We sell automation tools from a catalogue to technical schools, labs and small workshops, and they ask for a small gripper for bench robots.
We need a two-jaw pneumatic parallel gripper, sold without fingers, fittings or switches.

1. Both jaws move together and stay centred. Each travels 6 mm, in 0.03 s a stroke at 6 bar.
2. At 6 bar each jaw gives 120 N opening and 110 N closing, measured at its finger face.
3. It carries 1.1 kg by friction alone, at a coefficient of 0.1 and a safety factor of 2. Fingers may grip up to 40 mm beyond the finger face.
4. It runs on 2.5 to 8 bar from one 5/2 valve, through two ISO 16030 M5 ports on one side. Two M3 feeds in the base, 32 mm apart, serve hose-free plates.
5. With the jaws open it fits within 85 x 40 x 45 mm. It weighs at most 250 g.
6. It bolts to our plates on a 42 x 27 mm pattern, by M4 screws from the jaw side or M5 from behind, with two 4 mm dowels 42 mm apart. It also mounts on its side, by two M4 screws 42 mm apart and two 4 mm dowels 20 mm apart.
7. Each jaw takes our standard fingers: two M4 screws 13 mm apart along the travel, with a 5 mm key and a 3 mm pin midway.
8. Our clip-in magnetic switches, which fit a dovetail groove, can report both ends of the stroke from outside.
9. A jaw returns to its place within 0.05 mm. Users can take up guide wear with a screwdriver.
10. It works at 5 to 60 °C, sometimes beside packed food.
11. We expect to sell 1,500 a year. Factory cost should stay under 90 euros.

---

**How much piston the grip needs**

The payload sets the closing force. Two friction faces at 0.1 with a factor of 2 need 1.1 x 9.81 x 2 / (2 x 0.1) = 108 N a jaw, which agrees with the 110 N asked for. I also design for 8 bar with one finger blocked, because linked jaws then put the whole piston force through one side.

Two cylinders lying along the travel could push the jaws directly. Each would need a bore of about 18.5 mm, which fits the height, but a separate rack and pinion would have to keep the jaws centred. One upright piston between the jaws centres them through its rod, so I take that.

A wedge on the rod could turn the motion through 90 degrees. At 45 degrees and a friction of 0.1 it loses 18% on its faces all the way (tan 45 / tan 50.7), and it needs long ground slopes. Two bell-crank levers lose about 3% at their pivots, and their sliding tips add about 4% in mid-stroke and up to 11% at the open end. They are also small and simple to mill, which suits the cost aim. I choose levers.

With arms at right angles, each tip working in a straight slot, the ratio stays constant. Arms of 7.7 mm to the rod and 7 mm to the jaw give 1.1:1, so 6 mm of jaw needs 6.6 mm of piston and a swing of 51 degrees.

A 25 mm bore has 491 mm² and gives 295 N up at 6 bar, or 272 N down after the rod's area. Times 1.1 and shared by two, that is 162 N opening and 149 N closing a jaw. The ratings are 74% of this, which leaves 26% for seals and sliding. A 22 mm bore would give 125 N opening, with only 4% to spare.

**Fitting the cylinder under the levers**

The jaws run in a channel 12 mm wide, so a 25 mm bore cannot be cut from above. It opens at the base, where a cap and a circlip close it. At 8 bar the cap carries 0.8 x 515 mm² = 412 N.

The lower port opens into the cap's seat, which is 25.6 mm wide, and the piston seal never runs there. The seal's track stops 0.1 mm short of the upper port's drilling. No seal crosses a hole.

Height is tight, so the rod's bronze bush hangs 3.9 mm into the cylinder and the piston has a recess that swallows it. The recess floor meets the bush to end the opening stroke, with 0.3 mm left above the piston for air. Closing ends with both jaws on a 2.5 mm pin in the top plate, so the air takes up the levers' play.

Both lever tips work close to the rod's axis, where full round noses would overlap. I cut them off 0.9 mm past their centres. A notch in each side of the rod would leave a web thinner than 0.7 mm between them, so one eye goes right through and two cheeks carry the pull. At 8 bar on one jaw that is 362 N / 10.7 mm² = 34 MPa, plus 362 N x 2.2 mm / 6.3 mm³ = 126 MPa in bending. Hardened 420 stainless takes this easily.

The tips press hard. With 432 N on one jaw over 3.2 mm of line contact, 0.418 √(135 x 206,000 / 1.5) gives about 1,800 MPa. Levers and jaws are therefore case-hardened 16MnCr5. Behind each tip the lever narrows to 1.7 mm: 432 x 1.74 / 1.65 = 456 MPa in bending, while its core yields at about 600 MPa. The 3 mm pivot pin then carries 584 N in the middle of a 12 mm span: 292 x 5 / 2.65 = 550 MPa, which calls for a hardened dowel.

**Guides that can be tightened**

Plain ways milled in the body would be cheapest, but they cannot be reset after wear. Ball guides run well, but they strain the cost. I use bought 3 mm hardened rods in wedge-shaped seats, with matching round grooves in the jaws.

One long rod lies in the port side's wall and two short ones in the other. Behind the short rods a thin slot frees the seat's roof. Two M3 screws for each jaw draw that roof down and push the rod towards the jaw. A 1.8 mm slit parts the halves, so each jaw is set alone. The top plate's screws clamp through spacers onto metal below the slit, and so leave this setting alone.

Fully open, a jaw keeps about 22 mm of guided length. With a finger gripping 40 mm out, the guides must hold a moment of 42 mm times the grip, and at a friction of 0.1 this takes 2 x 0.1 x 42 / 22 = 38% on top of the grip force. I come back to that below.

**Making 1,500 a year**

The body holds roughly 43 cm³ of metal. In steel that alone would be 340 g, so it is aluminium 6061. A die-casting tool is hard to repay at this volume, and pores would threaten the bore. I saw slices from an extruded profile and mill them. The die forms the undercut switch grooves, which run upright beside the piston's travel. The thinnest wall between a switch groove and the cylinder's air is 1.6 mm, beside the cap's seat, where 8 bar causes 0.8 x 12.8 / 1.6 = 6 MPa. Hard anodising protects bore and rod seats.

Jaws, levers and the C45 top plate are milled. Piston, rod, bush and cap are turned. Only the acetal end covers, 3,000 a year and all alike, repay a mould. Pins, screws, spacers, O-rings, circlip, guide-rod stock and the split magnet ring are bought.

There is no wiring inside. Two 4 mm tubes feed the ports, the base feeds are plugged until used, and the switches bring their own leads.

**Assembly and repair**

The bush is pressed in from the base and its seal folded in. The rod goes down through it foot first, so that the eye never passes the rubber. The piston follows from below and takes its screw while a flat bar through the eye holds the rod square. Then come cap, circlip and plugs.

The levers slide into the eye and their pins go in from the side away from the ports. The jaws drop over the lever tips, and the guide rods enter from the ends and lift them to height. Covers, adjusting screws, spacers and plate finish it.

The piston seal comes out through the base. For the rod seal the levers must come off, and their pins can be knocked out through the switch grooves.

**Check against the brief**

1. Travel: met as a nominal 6 mm each, both jaws on one rod; the levers' play can take about 0.05 mm of it. The 0.03 s needs 220 mm/s at the piston, set by the host's throttles: to be tested.
2. Force: 120 and 110 N need 74% efficiency: to be tested.
3. Payload: 110 N at the finger face holds 1.1 kg, once tests confirm that force. At 40 mm, fully open, the guides cut this to about 110 / 1.38 = 80 N, or 0.8 kg: missed at full reach. A longer rod arm, with the pivots moved out so that the tips do not collide in the rod, must raise the levers' ratio to 1.1 x 108 / 80 = 1.5:1; the piston then travels 9 mm, so length, height, mass, strength and stroke time must be worked out again. The catalogue needs a tested curve of load against reach, because this ratio leaves under 1% to spare on a guessed friction.
4. Air: met for the M5 ports on one side and the M3 feeds, 2 x 16 = 32 mm apart. The sums above cover the rod, tips, levers' necks, pivot pins and cylinder wall at 8 bar. A finger blocked 40 mm out puts about 432 / 1.38 x 42 / 22 = 600 N on each end of a jaw's guides; whether their aluminium seats bear this must be worked out before release. Leaks at 8 bar and full travel at 2.5 bar are to be tested.
5. Size: met, 76 x 36 x 40.7 mm with the jaws open. Mass: met by estimate at 210 to 220 g, to be weighed. Both are without the longer rod arm, which must keep within the 9 mm of length, 4.3 mm of height and 30 g still free.
6. Mounting: met, both ways: M4 or M5 at 42 x 27 mm with dowel holes 42 mm apart, and on its side M4 at 42 mm with dowel holes 20 mm apart.
7. Fingers: met for the M4 threads 13 mm apart, the 5 mm key and the 3 mm pin. Finger feet may be at most 11.6 mm wide, because the channel's walls stand 1.8 mm above the finger face; the buyer has yet to confirm that the standard fingers are.
8. Switches: grooves and magnet provided; the groove's section is to be checked against the switches' drawing; switching points to be tested.
9. Return within 0.05 mm: closed or gripping, to be tested; fully open and empty, missed, because a jaw keeps about 0.1 mm of play there. A light spring must draw each jaw inward, to one side of this play, so that it takes nothing from the grip; where it fits beside the levers, and what it takes from the opening force, are to be worked out. Wear adjustment: provided by four cross-recess screws; how much wear they can take up is to be tested.
10. Environment: nitrile seals and H1 food-grade grease suit it; running at 5 and 60 °C is to be tested.
11. Cost: not costed, so the 90 euros isn't shown; part prices and assembly time must be added up before release. The extruded profile, bought rods and pins, and moulded covers serve it.

The grip is lost when the air fails, and a falling part can hurt someone. For each air line I specify a pilot-operated check valve with a hand vent, sold separately like the fittings, and the manual requires it close to the gripper; its cost and how long it holds the load are to be found out before release.

One weak spot stays open. Beyond the end covers, nothing wipes dirt from the channel. I must ask the buyer whether dusty work is expected; if so, the covers need wipers round the jaws.

**Open points**

The model that follows has neither of these yet, and both hold up its release:

- the longer rod arm
- springs against the jaws' play

design.py (build123d, millimetres) builds the pieces and their assembly, and ends with product, the parts list, where each made piece names the folder of its shop programs. Its other words: bodies: what moves as one, the first standing still; joins: how the copies of a body hold; joints: a tree, each at 0 in the pose drawn; flexible: thin and springy; stops: copies that meet at the end of a range; loops: pins that close a linkage; order: each copy with the way it comes from, and how far; show: about six seconds of the product at work; stands: false if it is held, hung or bolted down; mounted: what a wall, door or bench holds; along: threaded on before the wire is fixed; yearly: how many are made in a year; spec: the ratings, loads, sizes and flows of such a product; drives: what moves each axis; tools: tool points with their payload.

FILE: design.py
"""Two-jaw pneumatic parallel gripper: bore 25, stroke 2 x 6, jaws closed.

x runs across the body with the air ports at +x, y along the jaws' travel, z from the base up.
"""
import math

from build123d import *


SIDES = (-1, 1)
UP = (Align.CENTER, Align.CENTER, Align.MIN)
DOWN = (Align.CENTER, Align.CENTER, Align.MAX)
PITCH = {2.5: 0.45, 3: 0.5, 4: 0.7, 5: 0.8}  # ISO metric coarse threads
TAP_RUN = 1.7  # pitches that a tap goes past a screw's tip, and a drill past the tap
LEAD = 0.3  # lead-in chamfers and broken edges
RUN = 0.04  # play of the guides
LINK_PLAY = 0.03  # play of the levers on their pins and at their tips
AXIAL_PLAY = 0.1

# Ratings
STROKE = 6  # of each jaw
RATED_BAR, MOST_BAR = 6, 8
JAW_NEWTONS = 120  # each jaw, opening; 110 closing
STROKE_SECONDS = 0.03  # set by the host's exhaust throttles
PAYLOAD_KG = 1.1  # a friction grip at 0.1, with a safety factor of 2

# Body
WIDTH, LENGTH, HEIGHT = 36, 61.5, 37.5
FOOT_LENGTH, FOOT_HEIGHT = 52, 16.8
BEVEL = 3.3
CHANNEL_W, CHANNEL_Z = 12, 23.4  # a loose jaw lies on this floor, 0.1 under its working height
SLIT_W, SLIT_Z = 1.8, 29.7
# Dovetail groove for a clip-in magnetic switch: x, y and radius of each corner, from the port rib round to the side face
SENSOR_GROOVE = [(WIDTH / 2, 7.3, 0.3), (17.2, 7.3, 0.3), (14.5, 4.4, 0.5), (10.5, 10, 0.5), (12.5, 11.3, 1), (14.3, 10.9, 2), (WIDTH / 2, 13.2, 2)]

# Mounting: 42 x 27, by M4 screws from above or M5 from below; 42 across, by M4 screws
MOUNT_X, MOUNT_Y, MOUNT_M = 13.5, 21, 5
MOUNT_HOLE, MOUNT_CBORE = 4.2, 7.5
MOUNT_SEAT_Z = 11  # floor of the upright counterbores
CROSS_Z = 17.7
CROSS_CBORE_DEPTH = 16
DOWEL_D, DOWEL_DEPTH = 4, 5  # H7 for ISO 8734 pins
SIDE_DOWEL_Y = 10
PILOT_UNDER, PILOT_PAST = 0.2, 0.8  # a reamed hole is drilled this much smaller and deeper

# Levers: arms at right angles; the rod's arm is the longer, and gives 10% more force to make up for seals and sliding
PIVOT_Y, PIVOT_Z, PIVOT_D = 9, 27.5, 3
PIVOT_L = 20
PIVOT_SLIP, PIVOT_PRESS = PIVOT_D + 0.02, PIVOT_D - 0.01  # the m6 pin slides through the flat side's wall and the lever, and is tight in the port side's wall only
KNOCK_OUT_X = 12.5  # the pilot runs on, to knock the pin out
ROD_ARM, JAW_ARM, LEVER_T, HUB_R = 7.7, 7, 4, 2.8
LEVER_CHAMFER = 0.4  # leads it into the rod's eye and the jaw's pocket
TIP_D, TIP_NOSE = 3, 0.9  # the tips that meet in the rod are cut off this far past their centres
NECK_R, NECK_ANGLE = 1.1, 48  # relief behind each tip
CROOK_R = 1.5
TIP_SLOT = TIP_D + LINK_PLAY
TIP_DROP = 3  # of the rod's arm below the pivot, with the jaws closed
WELL_W, WELL_L, WELL_Z = 10, 20, 22.9  # sunk in the channel's floor, to bring the tips into the rod
LEVER_RATIO = ROD_ARM / JAW_ARM
PISTON_STROKE = round(STROKE * LEVER_RATIO, 2)
TIP_Z = PIVOT_Z - TIP_DROP
TIP_REACH = math.sqrt(ROD_ARM**2 - TIP_DROP**2)
LEVER_SWING = math.degrees(math.asin(TIP_DROP / ROD_ARM) + math.asin((PISTON_STROKE - TIP_DROP) / ROD_ARM))

# Cylinder: mouth, cap's seat and bore, each narrower than the last
# The lower port and the near feed open into the cap's seat, which the piston seal passes without touching.
# The cap seal stays below these openings; the piston seal runs above them and stops short of the upper ones.
MOUTH_D, CAP_SEAT_D, BORE = 26, 25.6, 25
BORE_Z = 9.3  # where the piston seal's track begins
CLIP_Z = 1  # the lip under the circlip shears at 13 kN, and carries 0.4
CLIP_T, CLIP_GROOVE_D, CLIP_GROOVE_W = 1.2, 27.2, 1.3  # DIN 472 26 x 1.2
CLIP_B, CLIP_LUG, CLIP_HOLE, CLIP_GAP = 2.8, 4.7, 2, 5.3
FUNNEL_ANGLE = 30  # one funnel leads each seal in; the lower also stops the cap's conical rim
FUNNEL_RUN = 0.5 / math.tan(math.radians(FUNNEL_ANGLE))  # length for each millimetre of diameter
FUNNEL_Z = CLIP_Z + CLIP_GROOVE_W
CAP_SEAT_Z = BORE_Z - (CAP_SEAT_D - BORE) * FUNNEL_RUN
FUNNELS = [(FUNNEL_Z, MOUTH_D, CAP_SEAT_D), (CAP_SEAT_Z, CAP_SEAT_D, BORE)]  # height, wide end, narrow end

# Cap
CAP_Z = CLIP_Z + CLIP_T
CAP_D, CAP_RIM_D, CAP_LAND = CAP_SEAT_D - 0.05, 25.9, 0.6
CAP_HUB_D, CAP_HUB_H = 12, CAP_Z - LEAD  # to pull it out by
CAP_SEAL = (24, 1)  # O-rings: bore and cord; drawn round and unsqueezed
CAP_GROOVE_D, CAP_GROOVE_W = 24, 1.3  # 20% squeeze
CAP_H = CAP_GROOVE_W + 2 * CAP_LAND
FLOOR_Z = CAP_Z + CAP_H

# Piston: it floats on its seal, clear of the bore, and the rod bush guides it
AIR_GAP = 0.3  # left at each end of the stroke
PISTON_Z = FLOOR_Z + AIR_GAP
PISTON_D, LAND = BORE - 0.2, 0.8
PISTON_SEAL = (21.2, 1.8)
PISTON_GROOVE_D, PISTON_GROOVE_W = 21.85, 2.2  # 10% squeeze on the stretched cord
PISTON_GROOVE_Z = BORE_Z + AXIAL_PLAY - PISTON_Z
PISTON_H = PISTON_GROOVE_Z + PISTON_GROOVE_W + LAND
MAGNET_D, MAGNET_BORE, MAGNET_T, MAGNET_GAP = 24.4, 20, 1.5, 0.5  # split, to open over the piston
MAGNET_GROOVE_W = MAGNET_T + AXIAL_PLAY
MAGNET_GROOVE_Z = PISTON_GROOVE_Z - LAND - MAGNET_GROOVE_W
CEILING_Z = PISTON_Z + PISTON_H + PISTON_STROKE + AIR_GAP

# Rod bush: bronze, with a bearing land on each side of the seal; its collar hangs into the piston and ends the opening stroke
ROD_BORE, BUSH_L = 7, 7.5
BUSH_SEAT_D, BUSH_COLLAR_D = 11.5, 14
BUSH_D = BUSH_SEAT_D + 0.03
BUSH_Z = WELL_Z - BUSH_L
BUSH_COLLAR_H = CEILING_Z - BUSH_Z
ROD_SEAL = (6.5, 1.5)
ROD_GROOVE_D, ROD_GROOVE_W = 9.5, 1.9  # 12% squeeze on the stretched cord
CUP_D, CUP_Z = BUSH_COLLAR_D + 2 * AIR_GAP, BUSH_Z - PISTON_STROKE - PISTON_Z  # the piston's recess for the collar
PILOT_DEPTH = 1.4  # seat that centres the rod in the piston

# Piston rod: both levers' tips work in one eye, close to its axis
ROD_D = ROD_BORE - RUN
ROD_Z = PISTON_Z + CUP_Z - PILOT_DEPTH
EYE_Z, EYE_W, EYE_R = TIP_Z - ROD_Z, LEVER_T + 0.2, 0.5
EYE_FLAT = 5.8  # length of its floor and roof between the lead-ins
ROD_ROOF, ROD_CHAMFER = 1.6, 0.5
ROD_L = EYE_Z + TIP_SLOT / 2 + ROD_ROOF
ROD_LEAD, ROD_LEAD_ANGLE = 0.6, 25  # opens the rod seal

# Air: ISO 16030 M5 ports for studs 4 long, drilled right through the cylinder's wall; the lower opens the jaws, the upper closes them
PORT_M, PORT_Z, PORT_STUD = 5, (6.6, 20.4), 4
PASSAGE_D = 1  # the least clear bore that passes a stroke's air in time
FEED_M, FEED_Y, FEED_D = 3, 16, 2  # hose-free feeds in the base, plugged; their O-rings lie in the host's plate
PLUG_L, PLUG_SUNK, PLUG_KEY = 3, 0.2, 1.5
FEED_POCKET_D, FEED_POCKET_Y, FEED_POCKET_H = 12, 10.3, 0.8  # crescents that join the feeds to the cap's seat and to the top of the bore
FEED_POCKET_Z = (PORT_Z[0] - FEED_POCKET_H / 2, CEILING_Z - FEED_POCKET_H - 0.1)

# Jaw guide: round rods in wedge-shaped seats
GUIDE_D, GUIDE_X, GUIDE_Z = 3, 6.3, 31.7
GUIDE_LEAD, SEAT_LEAD = 0.6, 0.4  # chamfers of the rods and of their seats; they lift and centre a loose jaw
GUIDE_END_PLAY = 0.3  # of each rod, between the covers
LONG_GUIDE_L = LENGTH - GUIDE_END_PLAY
SHORT_GUIDE_L = LENGTH / 2 - GUIDE_END_PLAY
SEAT_ANGLE = 55
SEAT_Z = GUIDE_Z - GUIDE_D / 2
SEAT_X = GUIDE_X + GUIDE_D / 2 / math.tan(math.radians(SEAT_ANGLE / 2))
FLEX_SLOT_H, FLEX_SLOT_X = 0.8, 15  # lets the adjusting screws draw the roof of the flat side's seat down
SCREW_X = 10.3  # adjusting screws and plate screws
ADJUST_Y = (13, 27.4)

# Jaw: y from the gripper's middle, z from the jaw's underside
JAW_W, JAW_OUTER = 11.6, 32
CENTRE_PIN_D, CENTRE_PIN_L = 2.5, 5
JAW_INNER = CENTRE_PIN_D / 2  # the jaws close on the centre pin, so that the air takes up the levers' play
JAW_Z, PAD_H, HUMP_H = 23.5, 12.2, 13.8
RAMP_Y = 10.2
JAW_CHAMFER, JAW_EDGE = 0.6, 0.2
JAW_ROOT_R = 0.5  # in the corners of step and recess, against quench cracks
FINGER_M, FINGER_Y, FINGER_PITCH = 4, 21.5, 13
FINGER_THREAD = 6
RECESS_W, RECESS_DEPTH = 5, 2
LOCATOR_D, LOCATOR_DEPTH = 3, 4  # for a finger's dowel
STEP_Y, STEP_H, STEP_CHAMFER = 12.2, 5.8, 1  # clears the pivot and the rod's head
POCKET_W, POCKET_H, POCKET_R = LEVER_T + 0.2, 9.5, 1.3  # keeps the lever in the middle
POCKET_LEAD, POCKET_LEAD_Y = 0.4, 9
SOCKET_Y, SOCKET_L, SOCKET_H = PIVOT_Y - TIP_DROP / LEVER_RATIO, 7.2, 12.6  # takes the lever's tip
RELIEF_D, RELIEF_X, RELIEF_OUT = 4, 6.5, 0.6  # ball cuts that flare each groove's mouths, and part it into two bearing pads
RELIEF_Y = (13.5, 17)  # between the pads

# Top plate
PLATE_L, PLATE_W, PLATE_T = 28.6, 16, 3
PLATE_FLANK, PLATE_TIP = 20.6, 3.4  # what the clipped corners leave of its sides and ends
PLATE_CHAMFER, PLATE_SUNK = 0.6, 0.4
SPACER_D, SPACER_L, SPACER_HOLE = 4.5, 8, 4.7  # the plate's screws clamp through these onto solid metal, past the flexing roof
PLATE_Z = SLIT_Z + SPACER_L
CENTRE_HOLE, CENTRE_PIN_SUNK = 2, 0.5  # the centre pin is pressed in from below, up to the rim of this hole
CENTRE_PRESS = CENTRE_PIN_D - 0.02

# End cover: heights from the gripper's base
COVER_W, COVER_T, COVER_Z0, COVER_Z1 = 33.8, 2.2, 17.8, 36.7
COVER_BEVEL, COVER_R, COVER_EDGE_R = 3, 0.5, 0.25
WINDOW_W, WINDOW_Z = 12.2, 23.1
LOBE_R, LOBE_T = 1.3, 1.3
COVER_SCREW_X, COVER_SCREW_Z = 13.6, (22, 33)
COVER_BOSS_R, COVER_DRAFT = 3.2, 1
PANEL_DEPTH, PANEL_DRAFT, PANEL_R = 0.5, 3, 0.25
PANELS = [(7.3, 10.3, 31.8, 35.5), (7.3, 10.6, 25.4, 30.6), (11.7, 15.6, 24.3, 30.7), (7.3, 10.6, 19.2, 24.2), (5.2, 10.6, 19.2, 21.7), (0, 4.1, 19.2, 21.7)]  # x0, x1, z0, z1

# Countersunk cross-recess screws, DIN 965: head diameter and height, recess width, clearance hole, countersink
HEADS = {2.5: (4.7, 1.5, 2.7, 2.7, 5), 3: (5.6, 1.65, 3, 3.2, 6)}
RECESS_WING = 0.65
ADJUST_M, ADJUST_L = 3, 12
PLATE_M, PLATE_SCREW_L = 3, 15
PISTON_M, PISTON_SCREW_L, PISTON_SUNK = 3, 8, 0.1
COVER_M, COVER_SCREW_L = 2.5, 6
PLATE_SCREW_Z = PLATE_Z + PLATE_T - PLATE_SUNK

MOUNT_SPOTS = [(a * MOUNT_X, b * MOUNT_Y) for a in SIDES for b in SIDES]
ADJUST_SPOTS = [(-SCREW_X, side * y) for side in SIDES for y in ADJUST_Y]
PLATE_SPOTS = [(side * SCREW_X, 0) for side in SIDES]
COVER_SPOTS = [(side * COVER_SCREW_X, z) for side in SIDES for z in COVER_SCREW_Z]
ADJUST_THREAD = ADJUST_L + TAP_RUN * PITCH[ADJUST_M]  # thread depths below the body's faces
PLATE_THREAD = HEIGHT - PLATE_SCREW_Z + PLATE_SCREW_L + TAP_RUN * PITCH[PLATE_M]
COVER_THREAD = COVER_SCREW_L - COVER_T + TAP_RUN * PITCH[COVER_M]
FEED_THREAD = PLUG_SUNK + PLUG_L + TAP_RUN * PITCH[FEED_M]
PORT_THREAD = PORT_STUD + TAP_RUN * PITCH[PORT_M]
ROD_THREAD = PISTON_Z + PISTON_SUNK + PISTON_SCREW_L - ROD_Z + TAP_RUN * PITCH[PISTON_M]


def facing(normal, points):
    """Places on a face that looks along normal."""
    return Locations(*[Plane(origin=point, z_dir=normal).location for point in points])


def hole(d, depth, lead=0.0):
    """A hole at each current place, with a 45 degree lead-in."""
    Cylinder(d / 2, depth, align=DOWN, mode=Mode.SUBTRACT)
    if lead:
        Cone(d / 2, d / 2 + lead, lead, align=DOWN, mode=Mode.SUBTRACT)


def tapped_hole(m, depth, lead=0.0):
    hole(m, depth, lead)
    hole(m - PITCH[m], depth + TAP_RUN * PITCH[m])


def reamed_hole(d, depth):
    hole(d, depth, LEAD)
    hole(d - PILOT_UNDER, depth + PILOT_PAST)


def countersunk_hole(m, depth, sunk=0.0):
    """Clearance hole and seat for a countersunk screw whose head lies sunk below the face."""
    _, head_h, _, clearance, seat_d = HEADS[m]
    rim = sunk + head_h - (seat_d - m) / 2
    hole(clearance, depth)
    hole(seat_d, rim)
    with Locations((0, 0, -rim)):
        Cone(clearance / 2, seat_d / 2, (seat_d - clearance) / 2, align=DOWN, mode=Mode.SUBTRACT)


def ring_groove(z, width, inner_d, outer_d):
    """A groove round the z axis, from z upward."""
    with BuildSketch(Plane.XZ) as section:
        with Locations((inner_d / 2, z)):
            Rectangle((outer_d - inner_d) / 2, width, align=Align.MIN)
    revolve(section.sketch, Axis.Z, mode=Mode.SUBTRACT)


def body_section(length=LENGTH):
    """The extruded profile, with both sensor grooves."""
    corners = [(x, y) for x, y, _ in SENSOR_GROOVE]
    with BuildSketch() as section:
        Rectangle(WIDTH, length)
        for side in SIDES:
            Polygon(*[(x, side * y) for x, y in corners[::-side]], align=None, mode=Mode.SUBTRACT)
            for x, y, radius in SENSOR_GROOVE:
                fillet(section.vertices().sort_by_distance((x, side * y, 0))[0], radius)
    return section.sketch


def body_side():
    """The T that the body shows from the side, in y and z."""
    with BuildSketch() as side:
        Rectangle(FOOT_LENGTH, HEIGHT, align=(Align.CENTER, Align.MIN))
        with Locations((0, FOOT_HEIGHT)):
            Rectangle(LENGTH, HEIGHT - FOOT_HEIGHT, align=(Align.CENTER, Align.MIN))
    return side.sketch


def make_body():
    half = WIDTH / 2
    with BuildPart() as body:
        extrude(Plane.YZ * body_side(), amount=half, both=True)
        chamfer([edge for face in body.faces().filter_by(Axis.X) for edge in face.edges()], LEAD)
        extrude(body_section(), amount=HEIGHT, mode=Mode.INTERSECT)

        # Bevels, jaw channel, rod seats and the flexing slot run the whole length
        with BuildSketch(Plane.XZ):
            Polygon((half - BEVEL, HEIGHT), (half, HEIGHT - BEVEL), (half, HEIGHT), align=None)
            Polygon((0, SEAT_Z), (SEAT_X, SEAT_Z), (CHANNEL_W / 2, SEAT_Z + (SEAT_X - CHANNEL_W / 2) * math.tan(math.radians(SEAT_ANGLE))), align=None)
            mirror(about=Plane.YZ)
            with Locations((0, CHANNEL_Z)):
                Rectangle(CHANNEL_W, HEIGHT - CHANNEL_Z, align=(Align.CENTER, Align.MIN))
            with Locations((-FLEX_SLOT_X, SEAT_Z)):
                Rectangle(FLEX_SLOT_X, FLEX_SLOT_H, align=Align.MIN)
        extrude(amount=LENGTH / 2, both=True, mode=Mode.SUBTRACT)
        with Locations((0, 0, SLIT_Z)):
            Box(WIDTH, SLIT_W, HEIGHT - SLIT_Z, align=UP, mode=Mode.SUBTRACT)
        with BuildSketch(Plane.XY.offset(WELL_Z)):
            SlotOverall(WELL_L, WELL_W, rotation=90)
        extrude(amount=CHANNEL_Z - WELL_Z, mode=Mode.SUBTRACT)
        for side in SIDES:
            with facing((0, side, 0), [(wall * GUIDE_X, side * LENGTH / 2, GUIDE_Z) for wall in SIDES]):
                Cone(0, GUIDE_D / 2 + SEAT_LEAD, GUIDE_D / 2 + SEAT_LEAD, align=DOWN, mode=Mode.SUBTRACT)

        # Cylinder, from the base
        with facing((0, 0, -1), [(0, 0, 0)]):
            hole(BORE, CEILING_Z)
            hole(CAP_SEAT_D, CAP_SEAT_Z)
            hole(MOUTH_D, CAP_Z, LEAD / 2)
        for z, wide, narrow in FUNNELS:
            with Locations((0, 0, z)):
                Cone(wide / 2, narrow / 2, (wide - narrow) * FUNNEL_RUN, align=UP, mode=Mode.SUBTRACT)
        with facing((0, 0, -1), [(0, 0, CEILING_Z)]):
            hole(BUSH_SEAT_D, CHANNEL_Z - CEILING_Z, LEAD)
        ring_groove(CLIP_Z, CLIP_GROOVE_W, BORE, CLIP_GROOVE_D)

        # Air ports and base feeds
        with facing((1, 0, 0), [(half, 0, z) for z in PORT_Z]):
            tapped_hole(PORT_M, PORT_THREAD, LEAD / 2)
        for side, z in zip(SIDES, FEED_POCKET_Z):
            with facing((0, 0, -1), [(0, side * FEED_Y, 0)]):
                tapped_hole(FEED_M, FEED_THREAD)
                hole(FEED_D, z + FEED_POCKET_H / 2)
            with Locations((0, side * FEED_POCKET_Y, z)):
                Cylinder(FEED_POCKET_D / 2, FEED_POCKET_H, align=UP, mode=Mode.SUBTRACT)

        # Mounting holes, upright and across
        with Locations(*[(x, y, HEIGHT) for x, y in MOUNT_SPOTS]):
            hole(MOUNT_CBORE, HEIGHT - MOUNT_SEAT_Z)
        with facing((0, 0, -1), [(x, y, 0) for x, y in MOUNT_SPOTS]):
            hole(MOUNT_M, MOUNT_SEAT_Z, LEAD / 2)
        with facing((1, 0, 0), [(half, side * MOUNT_Y, CROSS_Z) for side in SIDES]):
            hole(MOUNT_CBORE, CROSS_CBORE_DEPTH, LEAD / 2)
            hole(MOUNT_HOLE, WIDTH)
        with facing((0, 0, -1), [(0, side * MOUNT_Y, 0) for side in SIDES]):
            reamed_hole(DOWEL_D, DOWEL_DEPTH)
        with facing((-1, 0, 0), [(-half, side * SIDE_DOWEL_Y, CROSS_Z) for side in SIDES]):
            reamed_hole(DOWEL_D, DOWEL_DEPTH)

        # Pivot holes, in line through both walls
        with facing((-1, 0, 0), [(-half, side * PIVOT_Y, PIVOT_Z) for side in SIDES]):
            hole(PIVOT_SLIP, half, LEAD)
            hole(PIVOT_PRESS, half + PIVOT_L / 2)
            hole(PIVOT_D - PILOT_UNDER, half + KNOCK_OUT_X)

        # The adjusting screws and plate screws take their thread below the slot and the slit
        with Locations(*[(x, y, HEIGHT) for x, y in ADJUST_SPOTS]):
            countersunk_hole(ADJUST_M, HEIGHT - SEAT_Z)
            tapped_hole(ADJUST_M, ADJUST_THREAD)
        with Locations(*[(x, y, HEIGHT) for x, y in PLATE_SPOTS]):
            hole(SPACER_HOLE, HEIGHT - SLIT_Z)
            tapped_hole(PLATE_M, PLATE_THREAD)
        for side in SIDES:
            with facing((0, side, 0), [(x, side * LENGTH / 2, z) for x, z in COVER_SPOTS]):
                tapped_hole(COVER_M, COVER_THREAD)
    return body.part


def make_jaw():
    with BuildPart() as jaw:
        with BuildSketch(Plane.YZ) as flank:
            Polygon(
                (STEP_Y, 0), (JAW_OUTER, 0), (JAW_OUTER, PAD_H), (RAMP_Y, PAD_H), (RAMP_Y - (HUMP_H - PAD_H), HUMP_H), (JAW_INNER, HUMP_H),
                (JAW_INNER, STEP_H + STEP_CHAMFER), (JAW_INNER + STEP_CHAMFER, STEP_H), (STEP_Y, STEP_H), align=None)
            with Locations((FINGER_Y, PAD_H)):
                RectangleRounded(RECESS_W, 2 * RECESS_DEPTH, JAW_ROOT_R, mode=Mode.SUBTRACT)
            fillet(flank.vertices().sort_by_distance((STEP_Y, STEP_H, 0))[0], JAW_ROOT_R)
            chamfer([flank.vertices().sort_by_distance((y, PAD_H, 0))[0] for y in (FINGER_Y - RECESS_W / 2, FINGER_Y + RECESS_W / 2, JAW_OUTER)], JAW_EDGE)
        extrude(amount=JAW_W / 2, both=True)
        chamfer(jaw.edges().filter_by(Axis.Y).group_by(Axis.Z)[0], JAW_CHAMFER)

        # Guide grooves
        with facing((0, 1, 0), [(side * GUIDE_X, JAW_OUTER, GUIDE_Z - JAW_Z) for side in SIDES]):
            hole(GUIDE_D + RUN, JAW_OUTER)
        for side in SIDES:
            with facing((0, 1, 0), [(side * RELIEF_X, y, GUIDE_Z - JAW_Z) for y in (JAW_INNER - RELIEF_OUT, JAW_OUTER + RELIEF_OUT)]):
                Sphere(RELIEF_D / 2, mode=Mode.SUBTRACT)
            with BuildSketch(Plane.XY.offset(GUIDE_Z - JAW_Z)) as relief:
                with Locations((side * RELIEF_X, sum(RELIEF_Y) / 2)):
                    SlotCenterToCenter(RELIEF_Y[1] - RELIEF_Y[0], RELIEF_D, rotation=90)
                split(bisect_by=Plane((side * RELIEF_X, 0, 0), z_dir=(side, 0, 0)))
            revolve(relief.sketch, Axis((side * RELIEF_X, 0, GUIDE_Z - JAW_Z), (0, 1, 0)), mode=Mode.SUBTRACT)

        # Room for the lever, and the socket that its tip drives
        with BuildSketch():
            RectangleRounded(POCKET_W, 2 * STEP_Y, POCKET_R)
        extrude(amount=POCKET_H, mode=Mode.SUBTRACT)
        with BuildSketch(Plane.XY.offset(STEP_H)):
            SlotCenterToCenter(2 * POCKET_LEAD_Y, POCKET_W + 2 * POCKET_LEAD, rotation=90)
        extrude(amount=2 * POCKET_LEAD, taper=45, mode=Mode.SUBTRACT)
        with BuildSketch():
            with Locations((0, SOCKET_Y)):
                SlotOverall(SOCKET_L, TIP_SLOT)
        extrude(amount=SOCKET_H, mode=Mode.SUBTRACT)

        # Finger face
        with Locations(*[(0, FINGER_Y + side * FINGER_PITCH / 2, PAD_H) for side in SIDES]):
            tapped_hole(FINGER_M, FINGER_THREAD, LEAD / 2)
        with Locations((0, FINGER_Y, PAD_H - RECESS_DEPTH)):
            reamed_hole(LOCATOR_D, LOCATOR_DEPTH)
    return jaw.part


def lever_arm(length):
    """Along x from the pivot to a round tip, with a neck behind the tip."""
    tip_r = TIP_D / 2
    back = Vector(-1, 0).rotate(Axis.Z, -NECK_ANGLE)
    relief = Vector(length, 0) + back * (tip_r + NECK_R)
    normal = relief.normalized().rotate(Axis.Z, math.degrees(math.acos((HUB_R + NECK_R) / relief.length)))
    nose, heel, neck, root = Vector(length + tip_r, 0), Vector(length, 0) + back * tip_r, relief - normal * NECK_R, normal * HUB_R
    with BuildSketch() as arm:
        with BuildLine():
            Polyline(neck, root, (0, 0), nose)
            RadiusArc(nose, heel, -tip_r)
            RadiusArc(heel, neck, NECK_R)
        make_face()
        mirror(about=Plane.XZ)
    return arm.sketch


def lever_outline():
    """Pivot at the origin, the rod's arm along x and the jaw's along y."""
    rod_arm, jaw_arm = lever_arm(ROD_ARM), lever_arm(JAW_ARM)
    with BuildSketch() as outline:
        Circle(HUB_R)
        add(rod_arm)
        add(jaw_arm, rotation=90)
        with Locations((ROD_ARM + TIP_NOSE, 0)):
            Rectangle(TIP_D, TIP_D, align=(Align.MIN, Align.CENTER), mode=Mode.SUBTRACT)
        fillet(outline.vertices().sort_by_distance((HUB_R, HUB_R, 0))[0], CROOK_R)
    return outline.sketch


def make_lever():
    with BuildPart() as lever:
        extrude(lever_outline(), amount=LEVER_T / 2, both=True)
        chamfer([edge for face in lever.faces().filter_by(Axis.Z) for edge in face.edges()], LEVER_CHAMFER)
        for side in SIDES:
            with facing((0, 0, side), [(0, 0, side * LEVER_T / 2)]):
                hole(PIVOT_D + LINK_PLAY, LEVER_T, LEAD)
    return lever.part


def make_piston():
    with BuildPart() as piston:
        Cylinder(PISTON_D / 2, PISTON_H, align=UP)
        chamfer(piston.edges().filter_by(GeomType.CIRCLE), LEAD)
        ring_groove(PISTON_GROOVE_Z, PISTON_GROOVE_W, PISTON_GROOVE_D, BORE)
        ring_groove(MAGNET_GROOVE_Z, MAGNET_GROOVE_W, MAGNET_BORE, BORE)
        with Locations((0, 0, PISTON_H)):
            hole(CUP_D, PISTON_H - CUP_Z, LEAD)
        with Locations((0, 0, CUP_Z)):
            hole(ROD_BORE, PILOT_DEPTH, LEAD)
        with facing((0, 0, -1), [(0, 0, 0)]):
            countersunk_hole(PISTON_M, CUP_Z, PISTON_SUNK)
    return piston.part


def make_rod_bush():
    with BuildPart() as bush:
        Cylinder(BUSH_COLLAR_D / 2, BUSH_COLLAR_H, align=UP)
        Cylinder(BUSH_D / 2, BUSH_L, align=UP)
        rims = bush.edges().filter_by(GeomType.CIRCLE).sort_by(Axis.Z)
        chamfer([rims[0], rims[-1]], LEAD)
        for side, z in zip(SIDES, (0, BUSH_L)):
            with facing((0, 0, side), [(0, 0, z)]):
                hole(ROD_BORE, BUSH_L, LEAD)
        ring_groove((BUSH_L - ROD_GROOVE_W) / 2, ROD_GROOVE_W, ROD_D, ROD_GROOVE_D)
    return bush.part


def rod_profile():
    """Radius and height from the foot, at z = 0, to the head."""
    r = ROD_D / 2
    return [(r - ROD_LEAD * math.tan(math.radians(ROD_LEAD_ANGLE)), 0), (r, ROD_LEAD), (r, ROD_L - ROD_CHAMFER), (r - ROD_CHAMFER, ROD_L)]


def make_piston_rod():
    with BuildPart() as rod:
        with BuildSketch(Plane.XZ):
            Polygon((0, 0), *rod_profile(), (0, ROD_L), align=None)
        revolve(axis=Axis.Z)
        with facing((0, 0, -1), [(0, 0, 0)]):
            tapped_hole(PISTON_M, ROD_THREAD, LEAD / 2)

        # The eye, with lead-ins that also clear the levers' necks
        with BuildSketch(Plane.XZ):
            with Locations((0, EYE_Z)):
                RectangleRounded(EYE_W, TIP_SLOT, EYE_R)
        extrude(amount=ROD_D, both=True, mode=Mode.SUBTRACT)
        with BuildSketch(Plane.YZ):
            with Locations((EYE_FLAT / 2, EYE_Z)):
                Polygon((-TIP_SLOT / 2, 0), (TIP_SLOT / 2, -TIP_SLOT), (TIP_SLOT / 2, TIP_SLOT), align=None)
            with Locations((0, EYE_Z)):
                Rectangle(EYE_FLAT, TIP_SLOT, mode=Mode.SUBTRACT)
            mirror(about=Plane.YZ)
        extrude(amount=EYE_W / 2, both=True, mode=Mode.SUBTRACT)
    return rod.part


def cap_profile():
    """Radius and height from the inner face to the rim; the circlip bears on z = 0."""
    return [(CAP_D / 2 - LEAD, CAP_H), (CAP_D / 2, CAP_H - LEAD), *[(d / 2, (MOUTH_D - d) * FUNNEL_RUN) for d in (CAP_D, CAP_RIM_D)], (CAP_RIM_D / 2, 0)]


def make_cylinder_cap():
    with BuildPart() as cap:
        with BuildSketch(Plane.XZ):
            Polygon((0, 0), *cap_profile()[::-1], (0, CAP_H), align=None)
        revolve(axis=Axis.Z)
        Cylinder(CAP_HUB_D / 2, CAP_HUB_H, align=DOWN)
        chamfer(cap.edges().filter_by(GeomType.CIRCLE).sort_by(Axis.Z)[0], LEAD)
        ring_groove(CAP_LAND, CAP_GROOVE_W, CAP_GROOVE_D, MOUTH_D)
    return cap.part


def guide_rod(length):
    with BuildPart() as rod:
        Cylinder(GUIDE_D / 2, length)
        chamfer(rod.edges().filter_by(GeomType.CIRCLE), GUIDE_LEAD)
    return rod.part


def make_long_guide_rod():
    return guide_rod(LONG_GUIDE_L)


def make_short_guide_rod():
    return guide_rod(SHORT_GUIDE_L)


def plate_outline():
    with BuildSketch() as outline:
        Polygon((0, 0), (PLATE_L / 2, 0), (PLATE_L / 2, PLATE_TIP / 2), (PLATE_FLANK / 2, PLATE_W / 2), (0, PLATE_W / 2), align=None)
        mirror(about=Plane.YZ)
        mirror(about=Plane.XZ)
    return outline.sketch


def make_top_plate():
    with BuildPart() as plate:
        extrude(plate_outline(), amount=PLATE_T, dir=(0, 0, 1))
        chamfer(plate.edges().group_by(Axis.Z)[-1], PLATE_CHAMFER)
        with Locations(*[(x, y, PLATE_T) for x, y in PLATE_SPOTS]):
            countersunk_hole(PLATE_M, PLATE_T, PLATE_SUNK)
        with facing((0, 0, -1), [(0, 0, 0)]):
            hole(CENTRE_PRESS, PLATE_T - CENTRE_PIN_SUNK, LEAD)
        with Locations((0, 0, PLATE_T)):
            hole(CENTRE_HOLE, PLATE_T, LEAD / 2)
    return plate.part


def make_end_cover():
    """Its back lies on z = 0; y is the height above the gripper's base."""
    half = COVER_W / 2
    with BuildPart() as cover:
        with BuildSketch() as outline:
            Polygon(
                (0, COVER_Z0), (half, COVER_Z0), (half, COVER_Z1 - COVER_BEVEL), (half - COVER_BEVEL, COVER_Z1), (WINDOW_W / 2, COVER_Z1),
                (WINDOW_W / 2, WINDOW_Z), (0, WINDOW_Z), align=None)
            mirror(about=Plane.YZ)
            fillet(outline.vertices(), COVER_R)
        extrude(amount=COVER_T, dir=(0, 0, 1))
        draft(cover.faces().filter_by(Axis.Z, reverse=True), Plane.XY, COVER_DRAFT)
        fillet(cover.edges().group_by(Axis.Z)[-1], COVER_EDGE_R)

        # Two lobes, set back from the face, keep the guide rods in and shield the jaws' grooves
        with BuildSketch():
            with Locations(*[(side * GUIDE_X, GUIDE_Z) for side in SIDES]):
                Circle(LOBE_R)
        extrude(amount=LOBE_T, taper=COVER_DRAFT)

        # Shallow panels between the ribs
        with BuildSketch(Plane.XY.offset(COVER_T)) as panels:
            for x0, x1, z0, z1 in PANELS:
                with Locations((x0, z0)):
                    Rectangle(x1 - x0, z1 - z0, align=Align.MIN)
            with Locations(*[(COVER_SCREW_X, z) for z in COVER_SCREW_Z]):
                Circle(COVER_BOSS_R, mode=Mode.SUBTRACT)
            mirror(about=Plane.YZ)
            fillet(panels.vertices(), PANEL_R)
        extrude(amount=PANEL_DEPTH, dir=(0, 0, -1), taper=PANEL_DRAFT, mode=Mode.SUBTRACT)
        with Locations(*[(x, z, COVER_T) for x, z in COVER_SPOTS]):
            countersunk_hole(COVER_M, COVER_T)
    return cover.part


def countersunk_screw(m, length):
    """The head's top lies on z = 0."""
    head_d, head_h, recess = HEADS[m][:3]
    tip = PITCH[m] / 2
    with BuildPart() as cross:
        Box(recess, RECESS_WING, head_h, align=DOWN)
        Box(RECESS_WING, recess, head_h, align=DOWN)
        Box(recess / 2.5, recess / 2.5, head_h, rotation=(0, 0, 45), align=DOWN)
        Cone(RECESS_WING * 0.8, recess / 2, head_h, align=DOWN, mode=Mode.INTERSECT)
    with BuildPart() as screw:
        with BuildSketch(Plane.XZ):
            Polygon((0, -length), (m / 2 - tip, -length), (m / 2, tip - length), (m / 2, -head_h), (head_d / 2, (head_d - m) / 2 - head_h), (head_d / 2, 0), (0, 0), align=None)
        revolve(axis=Axis.Z)
        add(cross.part, mode=Mode.SUBTRACT)
    return screw.part


def make_adjusting_screw():
    return countersunk_screw(ADJUST_M, ADJUST_L)


def make_plate_screw():
    return countersunk_screw(PLATE_M, PLATE_SCREW_L)


def make_cover_screw():
    return countersunk_screw(COVER_M, COVER_SCREW_L)


def make_piston_screw():
    return countersunk_screw(PISTON_M, PISTON_SCREW_L)


def make_feed_plug():
    with BuildPart() as plug:
        Cylinder(FEED_M / 2, PLUG_L, align=DOWN)
        chamfer(plug.edges().sort_by(Axis.Z)[0], LEAD)
        with BuildSketch():
            RegularPolygon(PLUG_KEY / 2, 6, major_radius=False)
        extrude(amount=-PLUG_L / 2, mode=Mode.SUBTRACT)
    return plug.part


def dowel_pin(d, length):
    """One end lies on z = 0."""
    with BuildPart() as pin:
        Cylinder(d / 2, length, align=UP)
        chamfer(pin.edges().filter_by(GeomType.CIRCLE), LEAD / 2)
    return pin.part


def make_pivot_pin():
    return dowel_pin(PIVOT_D, PIVOT_L)


def make_centre_pin():
    return dowel_pin(CENTRE_PIN_D, CENTRE_PIN_L)


def o_ring(bore, cord):
    with BuildPart() as ring:
        Torus((bore + cord) / 2, cord / 2)
    return ring.part


def make_piston_seal():
    return o_ring(*PISTON_SEAL)


def make_rod_seal():
    return o_ring(*ROD_SEAL)


def make_cap_seal():
    return o_ring(*CAP_SEAL)


def make_magnet_ring():
    with BuildPart() as ring:
        Cylinder(MAGNET_D / 2, MAGNET_T)
        Cylinder(MAGNET_BORE / 2, MAGNET_T, mode=Mode.SUBTRACT)
        Box(MAGNET_D, MAGNET_GAP, MAGNET_T, align=(Align.MAX, Align.CENTER, Align.CENTER), mode=Mode.SUBTRACT)
    return ring.part


def make_plate_spacer():
    with BuildPart() as spacer:
        Cylinder(SPACER_D / 2, SPACER_L, align=UP)
        Cylinder(HEADS[PLATE_M][3] / 2, SPACER_L, align=UP, mode=Mode.SUBTRACT)
    return spacer.part


def make_circlip():
    outer = CLIP_GROOVE_D / 2
    reach, across = outer - CLIP_LUG + CLIP_HOLE, CLIP_GAP / 2 + CLIP_HOLE
    turn = math.asin(across / reach)
    with BuildPart() as ring:
        with BuildSketch() as flat:
            Circle(outer + CLIP_B)
            with Locations((0, -0.2 * CLIP_B)):
                Circle(outer - 0.8 * CLIP_B, mode=Mode.SUBTRACT)  # the ring thins toward its lugs
            with Locations(Location((0, 0, 0), (0, 0, math.degrees(turn)))):
                with Locations((-CLIP_GAP / 4, -outer)):
                    Rectangle(2 * CLIP_HOLE + CLIP_GAP / 2, 2 * CLIP_LUG)
            mirror(about=Plane.YZ)
            Circle(outer, mode=Mode.INTERSECT)
            Rectangle(CLIP_GAP, 2 * outer, align=(Align.CENTER, Align.MAX), mode=Mode.SUBTRACT)
            fillet(flat.vertices(), 0.2 * CLIP_B)
            with Locations(*[(side * across, -reach * math.cos(turn)) for side in SIDES]):
                Circle(CLIP_HOLE / 2, mode=Mode.SUBTRACT)  # for the pliers
        extrude(amount=CLIP_T)
    return ring.part


if __name__ == "__main__":
    jaw, lever, cover, short_rod, pivot_pin = make_jaw(), make_lever(), make_end_cover(), make_short_guide_rod(), make_pivot_pin()
    adjusting_screw, plate_screw, cover_screw, plug, spacer = make_adjusting_screw(), make_plate_screw(), make_cover_screw(), make_feed_plug(), make_plate_spacer()
    ends = [Rot(0, 0, 180), Rot(0, 0, 0)]  # the near end, then the far end
    lever_place = Plane((0, PIVOT_Y, PIVOT_Z), x_dir=(0, -TIP_REACH, -TIP_DROP), z_dir=(-1, 0, 0)).location
    cover_place = Plane((0, LENGTH / 2, 0), x_dir=(-1, 0, 0), z_dir=(0, 1, 0)).location
    assembly = Compound(children=[
        Location((0, 0, 0)) * make_body(),  # Body-1
        *[end * Location((0, 0, JAW_Z)) * jaw for end in ends],  # Jaw
        *[end * lever_place * lever for end in ends],  # Lever
        *[Location((PIVOT_L / 2, side * PIVOT_Y, PIVOT_Z), (0, -90, 0)) * pivot_pin for side in SIDES],  # Pivot pin
        Location((0, 0, PISTON_Z)) * make_piston(),  # Piston-1
        Location((0, 0, PISTON_Z + PISTON_SUNK), (180, 0, 0)) * make_piston_screw(),  # Piston screw-1
        Location((0, 0, ROD_Z)) * make_piston_rod(),  # Piston rod-1
        Location((0, 0, PISTON_Z + PISTON_GROOVE_Z + PISTON_GROOVE_W / 2)) * make_piston_seal(),  # Piston seal-1
        Location((0, 0, PISTON_Z + MAGNET_GROOVE_Z + MAGNET_GROOVE_W / 2)) * make_magnet_ring(),  # Magnet ring-1
        Location((0, 0, BUSH_Z)) * make_rod_bush(),  # Rod bush-1
        Location((0, 0, BUSH_Z + BUSH_L / 2)) * make_rod_seal(),  # Rod seal-1
        Location((0, 0, CAP_Z)) * make_cylinder_cap(),  # Cylinder cap-1
        Location((0, 0, CAP_Z + CAP_H / 2)) * make_cap_seal(),  # Cap seal-1
        Location((0, 0, CLIP_Z)) * make_circlip(),  # Circlip-1
        *[Location((0, side * FEED_Y, PLUG_SUNK), (180, 0, 0)) * plug for side in SIDES],  # Feed plug
        Location((GUIDE_X, 0, GUIDE_Z), (90, 0, 0)) * make_long_guide_rod(),  # Long guide rod-1
        *[Location((-GUIDE_X, side * LENGTH / 4, GUIDE_Z), (90, 0, 0)) * short_rod for side in SIDES],  # Short guide rod
        *[Location((x, y, HEIGHT), (0, 0, 20)) * adjusting_screw for x, y in ADJUST_SPOTS],  # Adjusting screw
        *[end * cover_place * cover for end in ends],  # End cover
        *[end * cover_place * Location((x, z, COVER_T), (0, 0, 30)) * cover_screw for end in ends for x, z in COVER_SPOTS],  # Cover screw
        *[Location((x, y, SLIT_Z)) * spacer for x, y in PLATE_SPOTS],  # Plate spacer
        Location((0, 0, PLATE_Z)) * make_top_plate(),  # Top plate-1
        Location((0, 0, PLATE_Z + PLATE_T - CENTRE_PIN_SUNK - CENTRE_PIN_L)) * make_centre_pin(),  # Centre pin-1
        *[Location((x, y, PLATE_SCREW_Z), (0, 0, 20)) * plate_screw for x, y in PLATE_SPOTS],  # Plate screw
    ])


def copies(name, first, last):
    return [f"{name}-{k}" for k in range(first, last + 1)]


def thread(male, m, z0, z1):
    return [{"male": male, "d": m, "pitch": PITCH[m], "from": [0, 0, z0], "to": [0, 0, z1]}]


def bought_screw(m, length):
    return {"bought": f"countersunk screw with cross recess DIN 965 M{m}x{length}, with locking patch", "material": "steel 8.8", "finish": "zinc steel", "threads": thread(True, m, -HEADS[m][1], -length)}


def bought_pin(d, length):
    return {"bought": f"hardened dowel pin {d} m6 x {length}, steel, ISO 8734", "material": "hardened steel, 60 HRC", "finish": "ground steel"}


def bought_seal(bore, cord):
    return {"bought": f"ORING {bore}x{cord}", "material": "rubber NBR", "finish": "black rubber"}


PISTON_AREA = math.pi * BORE**2 / 4
RATED_NEWTONS, PEAK_NEWTONS = (round(PISTON_AREA * bar / 10) for bar in (RATED_BAR, MOST_BAR))
ENDS = [(1, "near", -1), (2, "far", 1)]  # copy number, name and the way that its jaw opens

product = {
    "name": "Two-jaw pneumatic parallel gripper, size 25",
    "yearly": 1500,
    "pieces": {
        "Body": {"folder": "body", "material": "aluminium 6061-T6", "finish": "#3f4446 anodised aluminium"},
        "Jaw": {"folder": "jaw", "material": "case-hardening steel 16MnCr5", "finish": "bright steel"},
        "Lever": {"folder": "lever", "material": "case-hardening steel 16MnCr5", "finish": "bright steel"},
        "Piston": {"folder": "piston", "material": "aluminium 6061-T6", "finish": "#b9bcbe anodised aluminium"},
        "Piston rod": {"folder": "piston_rod", "material": "stainless steel 420", "finish": "stainless steel", "threads": thread(False, PISTON_M, 0, ROD_THREAD)},
        "Rod bush": {"folder": "rod_bush", "material": "phosphor bronze", "finish": "bronze"},
        "Cylinder cap": {"folder": "cylinder_cap", "material": "aluminium 6061-T6", "finish": "#b9bcbe anodised aluminium"},
        "Long guide rod": {"folder": "long_guide_rod", "material": "hardened shaft steel", "finish": "ground steel"},
        "Short guide rod": {"folder": "short_guide_rod", "material": "hardened shaft steel", "finish": "ground steel"},
        "Top plate": {"folder": "top_plate", "material": "steel C45", "finish": "#625e5b phosphated steel"},
        "End cover": {"folder": "end_cover", "material": "acetal (POM)", "finish": "#d8322f plastic"},
        "Pivot pin": bought_pin(PIVOT_D, PIVOT_L),
        "Centre pin": bought_pin(CENTRE_PIN_D, CENTRE_PIN_L),
        "Plate spacer": {"bought": f"round spacer M{PLATE_M} x {SPACER_L}, plain, outside {SPACER_D}, steel", "material": "free-cutting steel 11SMnPb30", "finish": "blackened steel"},
        "Adjusting screw": bought_screw(ADJUST_M, ADJUST_L),
        "Plate screw": bought_screw(PLATE_M, PLATE_SCREW_L),
        "Cover screw": bought_screw(COVER_M, COVER_SCREW_L),
        "Piston screw": bought_screw(PISTON_M, PISTON_SCREW_L),
        "Feed plug": {"bought": f"ISO4026 M{FEED_M}x{PLUG_L}"},
        "Piston seal": bought_seal(*PISTON_SEAL),
        "Rod seal": bought_seal(*ROD_SEAL),
        "Cap seal": bought_seal(*CAP_SEAL),
        "Magnet ring": {"bought": f"split flexible piston magnet ring {MAGNET_D} x {MAGNET_BORE} x {MAGNET_T}, ferrite in NBR", "material": "rubber NBR", "finish": "#4a3b34 rubber", "grams": 0.8},
        "Circlip": {"bought": f"bore circlip DIN 472 {MOUTH_D} x {CLIP_T}, groove {CLIP_GROOVE_D} x {CLIP_GROOVE_W}", "material": "spring steel", "finish": "blackened spring steel", "grams": 1.6, "flexible": True},
    },
    "bodies": {
        "frame": ["Body-1"],
        "piston": ["Piston-1", "Piston rod-1", "Piston screw-1", "Piston seal-1", "Magnet ring-1"],
        **{f"{end} lever": [f"Lever-{k}"] for k, end, _ in ENDS},
        **{f"{end} jaw": [f"Jaw-{k}"] for k, end, _ in ENDS},
    },
    "joins": [
        # Lightly pressed into the port side's wall; retaining compound is then wicked in from the flat side
        *[[pin, "Body-1", join] for pin in copies("Pivot pin", 1, 2) for join in ("press", "glue")],
        ["Centre pin-1", "Top plate-1", "press"],
        ["Rod bush-1", "Body-1", "press"],  # with sealant, which keeps its seat airtight
        ["Circlip-1", "Body-1", "snap"],
        ["Piston rod-1", "Piston-1", "glue"],
        *[[plug, "Body-1", "glue"] for plug in copies("Feed plug", 1, 2)],
    ],
    "joints": [
        {"name": "piston", "type": "slide", "on": "frame", "moves": "piston", "at": [0, 0, BUSH_Z + BUSH_L / 2], "axis": [0, 0, 1], "range": [0, PISTON_STROKE]},
        *[{"name": f"{end} lever", "type": "hinge", "on": "frame", "moves": f"{end} lever", "at": [0, way * PIVOT_Y, PIVOT_Z], "axis": [-way, 0, 0], "range": [0, LEVER_SWING]} for _, end, way in ENDS],
        *[{"name": f"{end} jaw", "type": "slide", "on": "frame", "moves": f"{end} jaw", "at": [0, way * FINGER_Y, GUIDE_Z], "axis": [0, way, 0], "range": [0, STROKE]} for _, end, way in ENDS],
    ],
    "stops": [
        *[{"joint": "piston", "at": 0, "between": [f"Jaw-{k}", "Centre pin-1"]} for k, _, _ in ENDS],
        {"joint": "piston", "at": PISTON_STROKE, "between": ["Piston-1", "Rod bush-1"]},
    ],
    "loops": [
        *[{"type": "slot", "between": ["piston", f"{end} lever"], "at": [0, way * (PIVOT_Y - TIP_REACH), TIP_Z], "axis": [1, 0, 0], "along": [0, 1, 0]} for _, end, way in ENDS],
        *[{"type": "slot", "between": [f"{end} jaw", f"{end} lever"], "at": [0, way * SOCKET_Y, PIVOT_Z + TIP_REACH / LEVER_RATIO], "axis": [1, 0, 0], "along": [0, 0, 1]} for _, end, way in ENDS],
    ],
    # Supply: air at 2.5 to 8 bar from the host's 5/2 valve, 6.2 cm3 a cycle. The lower M5 port or the near base feed opens
    # the jaws; the upper port or the far feed closes them. There is no electric rail, board or cable: the magnet ring works
    # optional switches in the two grooves, and the stop circuit is the host's.
    "drives": [{"joint": "piston", "by": ["Body-1", "Piston-1"], "rated": RATED_NEWTONS, "peak": PEAK_NEWTONS, "speed": round(PISTON_STROKE / STROKE_SECONDS)}],
    "tools": [{"on": "Jaw-1", "at": [0, -FINGER_Y, JAW_Z + PAD_H], "payload_kg": PAYLOAD_KG}],
    "order": [
        {"put": ["Body-1"]},  # bore, seals, bush, levers and guides get H1 food-grade grease as they go in
        {"put": ["Rod bush-1"], "from": [0, 0, -1], "travel": 30},  # on a mandrel that holds its bore at H7
        {"put": ["Rod seal-1"], "from": [0, 0, 1], "travel": 25},
        {"put": ["Piston rod-1"], "from": [0, 0, 1], "travel": 40},
        {"group": "piston", "steps": [
            {"put": ["Piston-1"]},
            {"put": ["Magnet ring-1"], "from": [0, 0, -1], "travel": 10},
            {"put": ["Piston seal-1"], "from": [0, 0, 1], "travel": 10}]},
        {"put": ["@piston"], "from": [0, 0, -1], "travel": 25},
        {"put": ["Piston screw-1"], "from": [0, 0, -1], "travel": 20},  # 0.9 N m, while a flat bar through the eye holds the rod square to the channel
        {"group": "cap", "steps": [{"put": ["Cylinder cap-1"]}, {"put": ["Cap seal-1"], "from": [0, 0, 1], "travel": 10}]},
        {"put": ["@cap"], "from": [0, 0, -1], "travel": 15},
        {"put": ["Circlip-1"], "from": [0, 0, -1], "travel": 10},
        {"put": copies("Feed plug", 1, 2), "from": [0, 0, -1], "travel": 10},
        *[{"put": [f"Lever-{k}"], "path": [[0, way * 4, 0], [0, 0, 20]]} for k, _, way in ENDS],  # the eye holds them in the channel's middle
        {"put": copies("Pivot pin", 1, 2), "from": [-1, 0, 0], "travel": 35},
        {"put": copies("Jaw", 1, 2), "from": [0, 0, 1], "travel": 20},
        {"put": ["Long guide rod-1"], "from": [0, -1, 0], "travel": 70},
        *[{"put": [f"Short guide rod-{k}"], "from": [0, way, 0], "travel": 40} for k, _, way in ENDS],
        *[{"put": [f"End cover-{k}"], "from": [0, way, 0], "travel": 15} for k, _, way in ENDS],
        *[{"put": copies("Cover screw", 4 * k - 3, 4 * k), "from": [0, way, 0], "travel": 15} for k, _, way in ENDS],  # 0.1 N m, for the acetal
        {"put": copies("Adjusting screw", 1, 4), "from": [0, 0, 1], "travel": 20},  # tightened until each jaw runs without play; drawn before that, with the roof unbent
        {"put": copies("Plate spacer", 1, 2), "from": [0, 0, 1], "travel": 15},
        {"group": "plate", "steps": [{"put": ["Top plate-1"]}, {"put": ["Centre pin-1"], "from": [0, 0, -1], "travel": 10}]},
        {"put": ["@plate"], "from": [0, 0, 1], "travel": 15},
        {"put": copies("Plate screw", 1, 2), "from": [0, 0, 1], "travel": 25},  # 0.6 N m
    ],
    "show": [
        {"move": {"piston": PISTON_STROKE}, "seconds": 1.2}, {"move": {"piston": PISTON_STROKE}, "seconds": 0.5},
        {"move": {"piston": 0}, "seconds": 1.2}, {"move": {"piston": 0}, "seconds": 0.5},
        {"move": {"piston": PISTON_STROKE}, "seconds": 0.6}, {"move": {"piston": 0}, "seconds": 0.6},
        {"move": {"piston": PISTON_STROKE}, "seconds": 0.6}, {"move": {"piston": 0}, "seconds": 0.6},
    ],
    "stands": False,
    "mounted": ["Body-1"],
    "spec": {
        "size": [WIDTH, LENGTH + 2 * COVER_T, PLATE_Z + PLATE_T],
        "grams": 210,
        "mates": [["Body-1", "M5"], ["Jaw-1", "M4"], ["Jaw-2", "M4"]],
        "work": [{"drive": "piston", "by": "fluid", "out": f"{end} jaw", "travel": STROKE, "newtons": 2 * JAW_NEWTONS, "rated": RATED_NEWTONS} for _, end, _ in ENDS],
        "flows": [
            {"of": "air", "bar": MOST_BAR, "in": [WIDTH / 2 - 1, 0, PORT_Z[0]], "out": [0, -PISTON_GROOVE_D / 2, FLOOR_Z + AIR_GAP / 2], "open": {"piston": PISTON_STROKE}, "bore": PASSAGE_D},
            {"of": "air", "bar": MOST_BAR, "in": [WIDTH / 2 - 1, 0, PORT_Z[1]], "out": [0, PISTON_GROOVE_D / 2, CEILING_Z - PISTON_STROKE / 2], "open": {"piston": 0}, "bore": PASSAGE_D}],
        "loads": [{"in": "Body-1", "bar": MOST_BAR}, {"joint": "piston", "newtons": PEAK_NEWTONS}],
    },
}
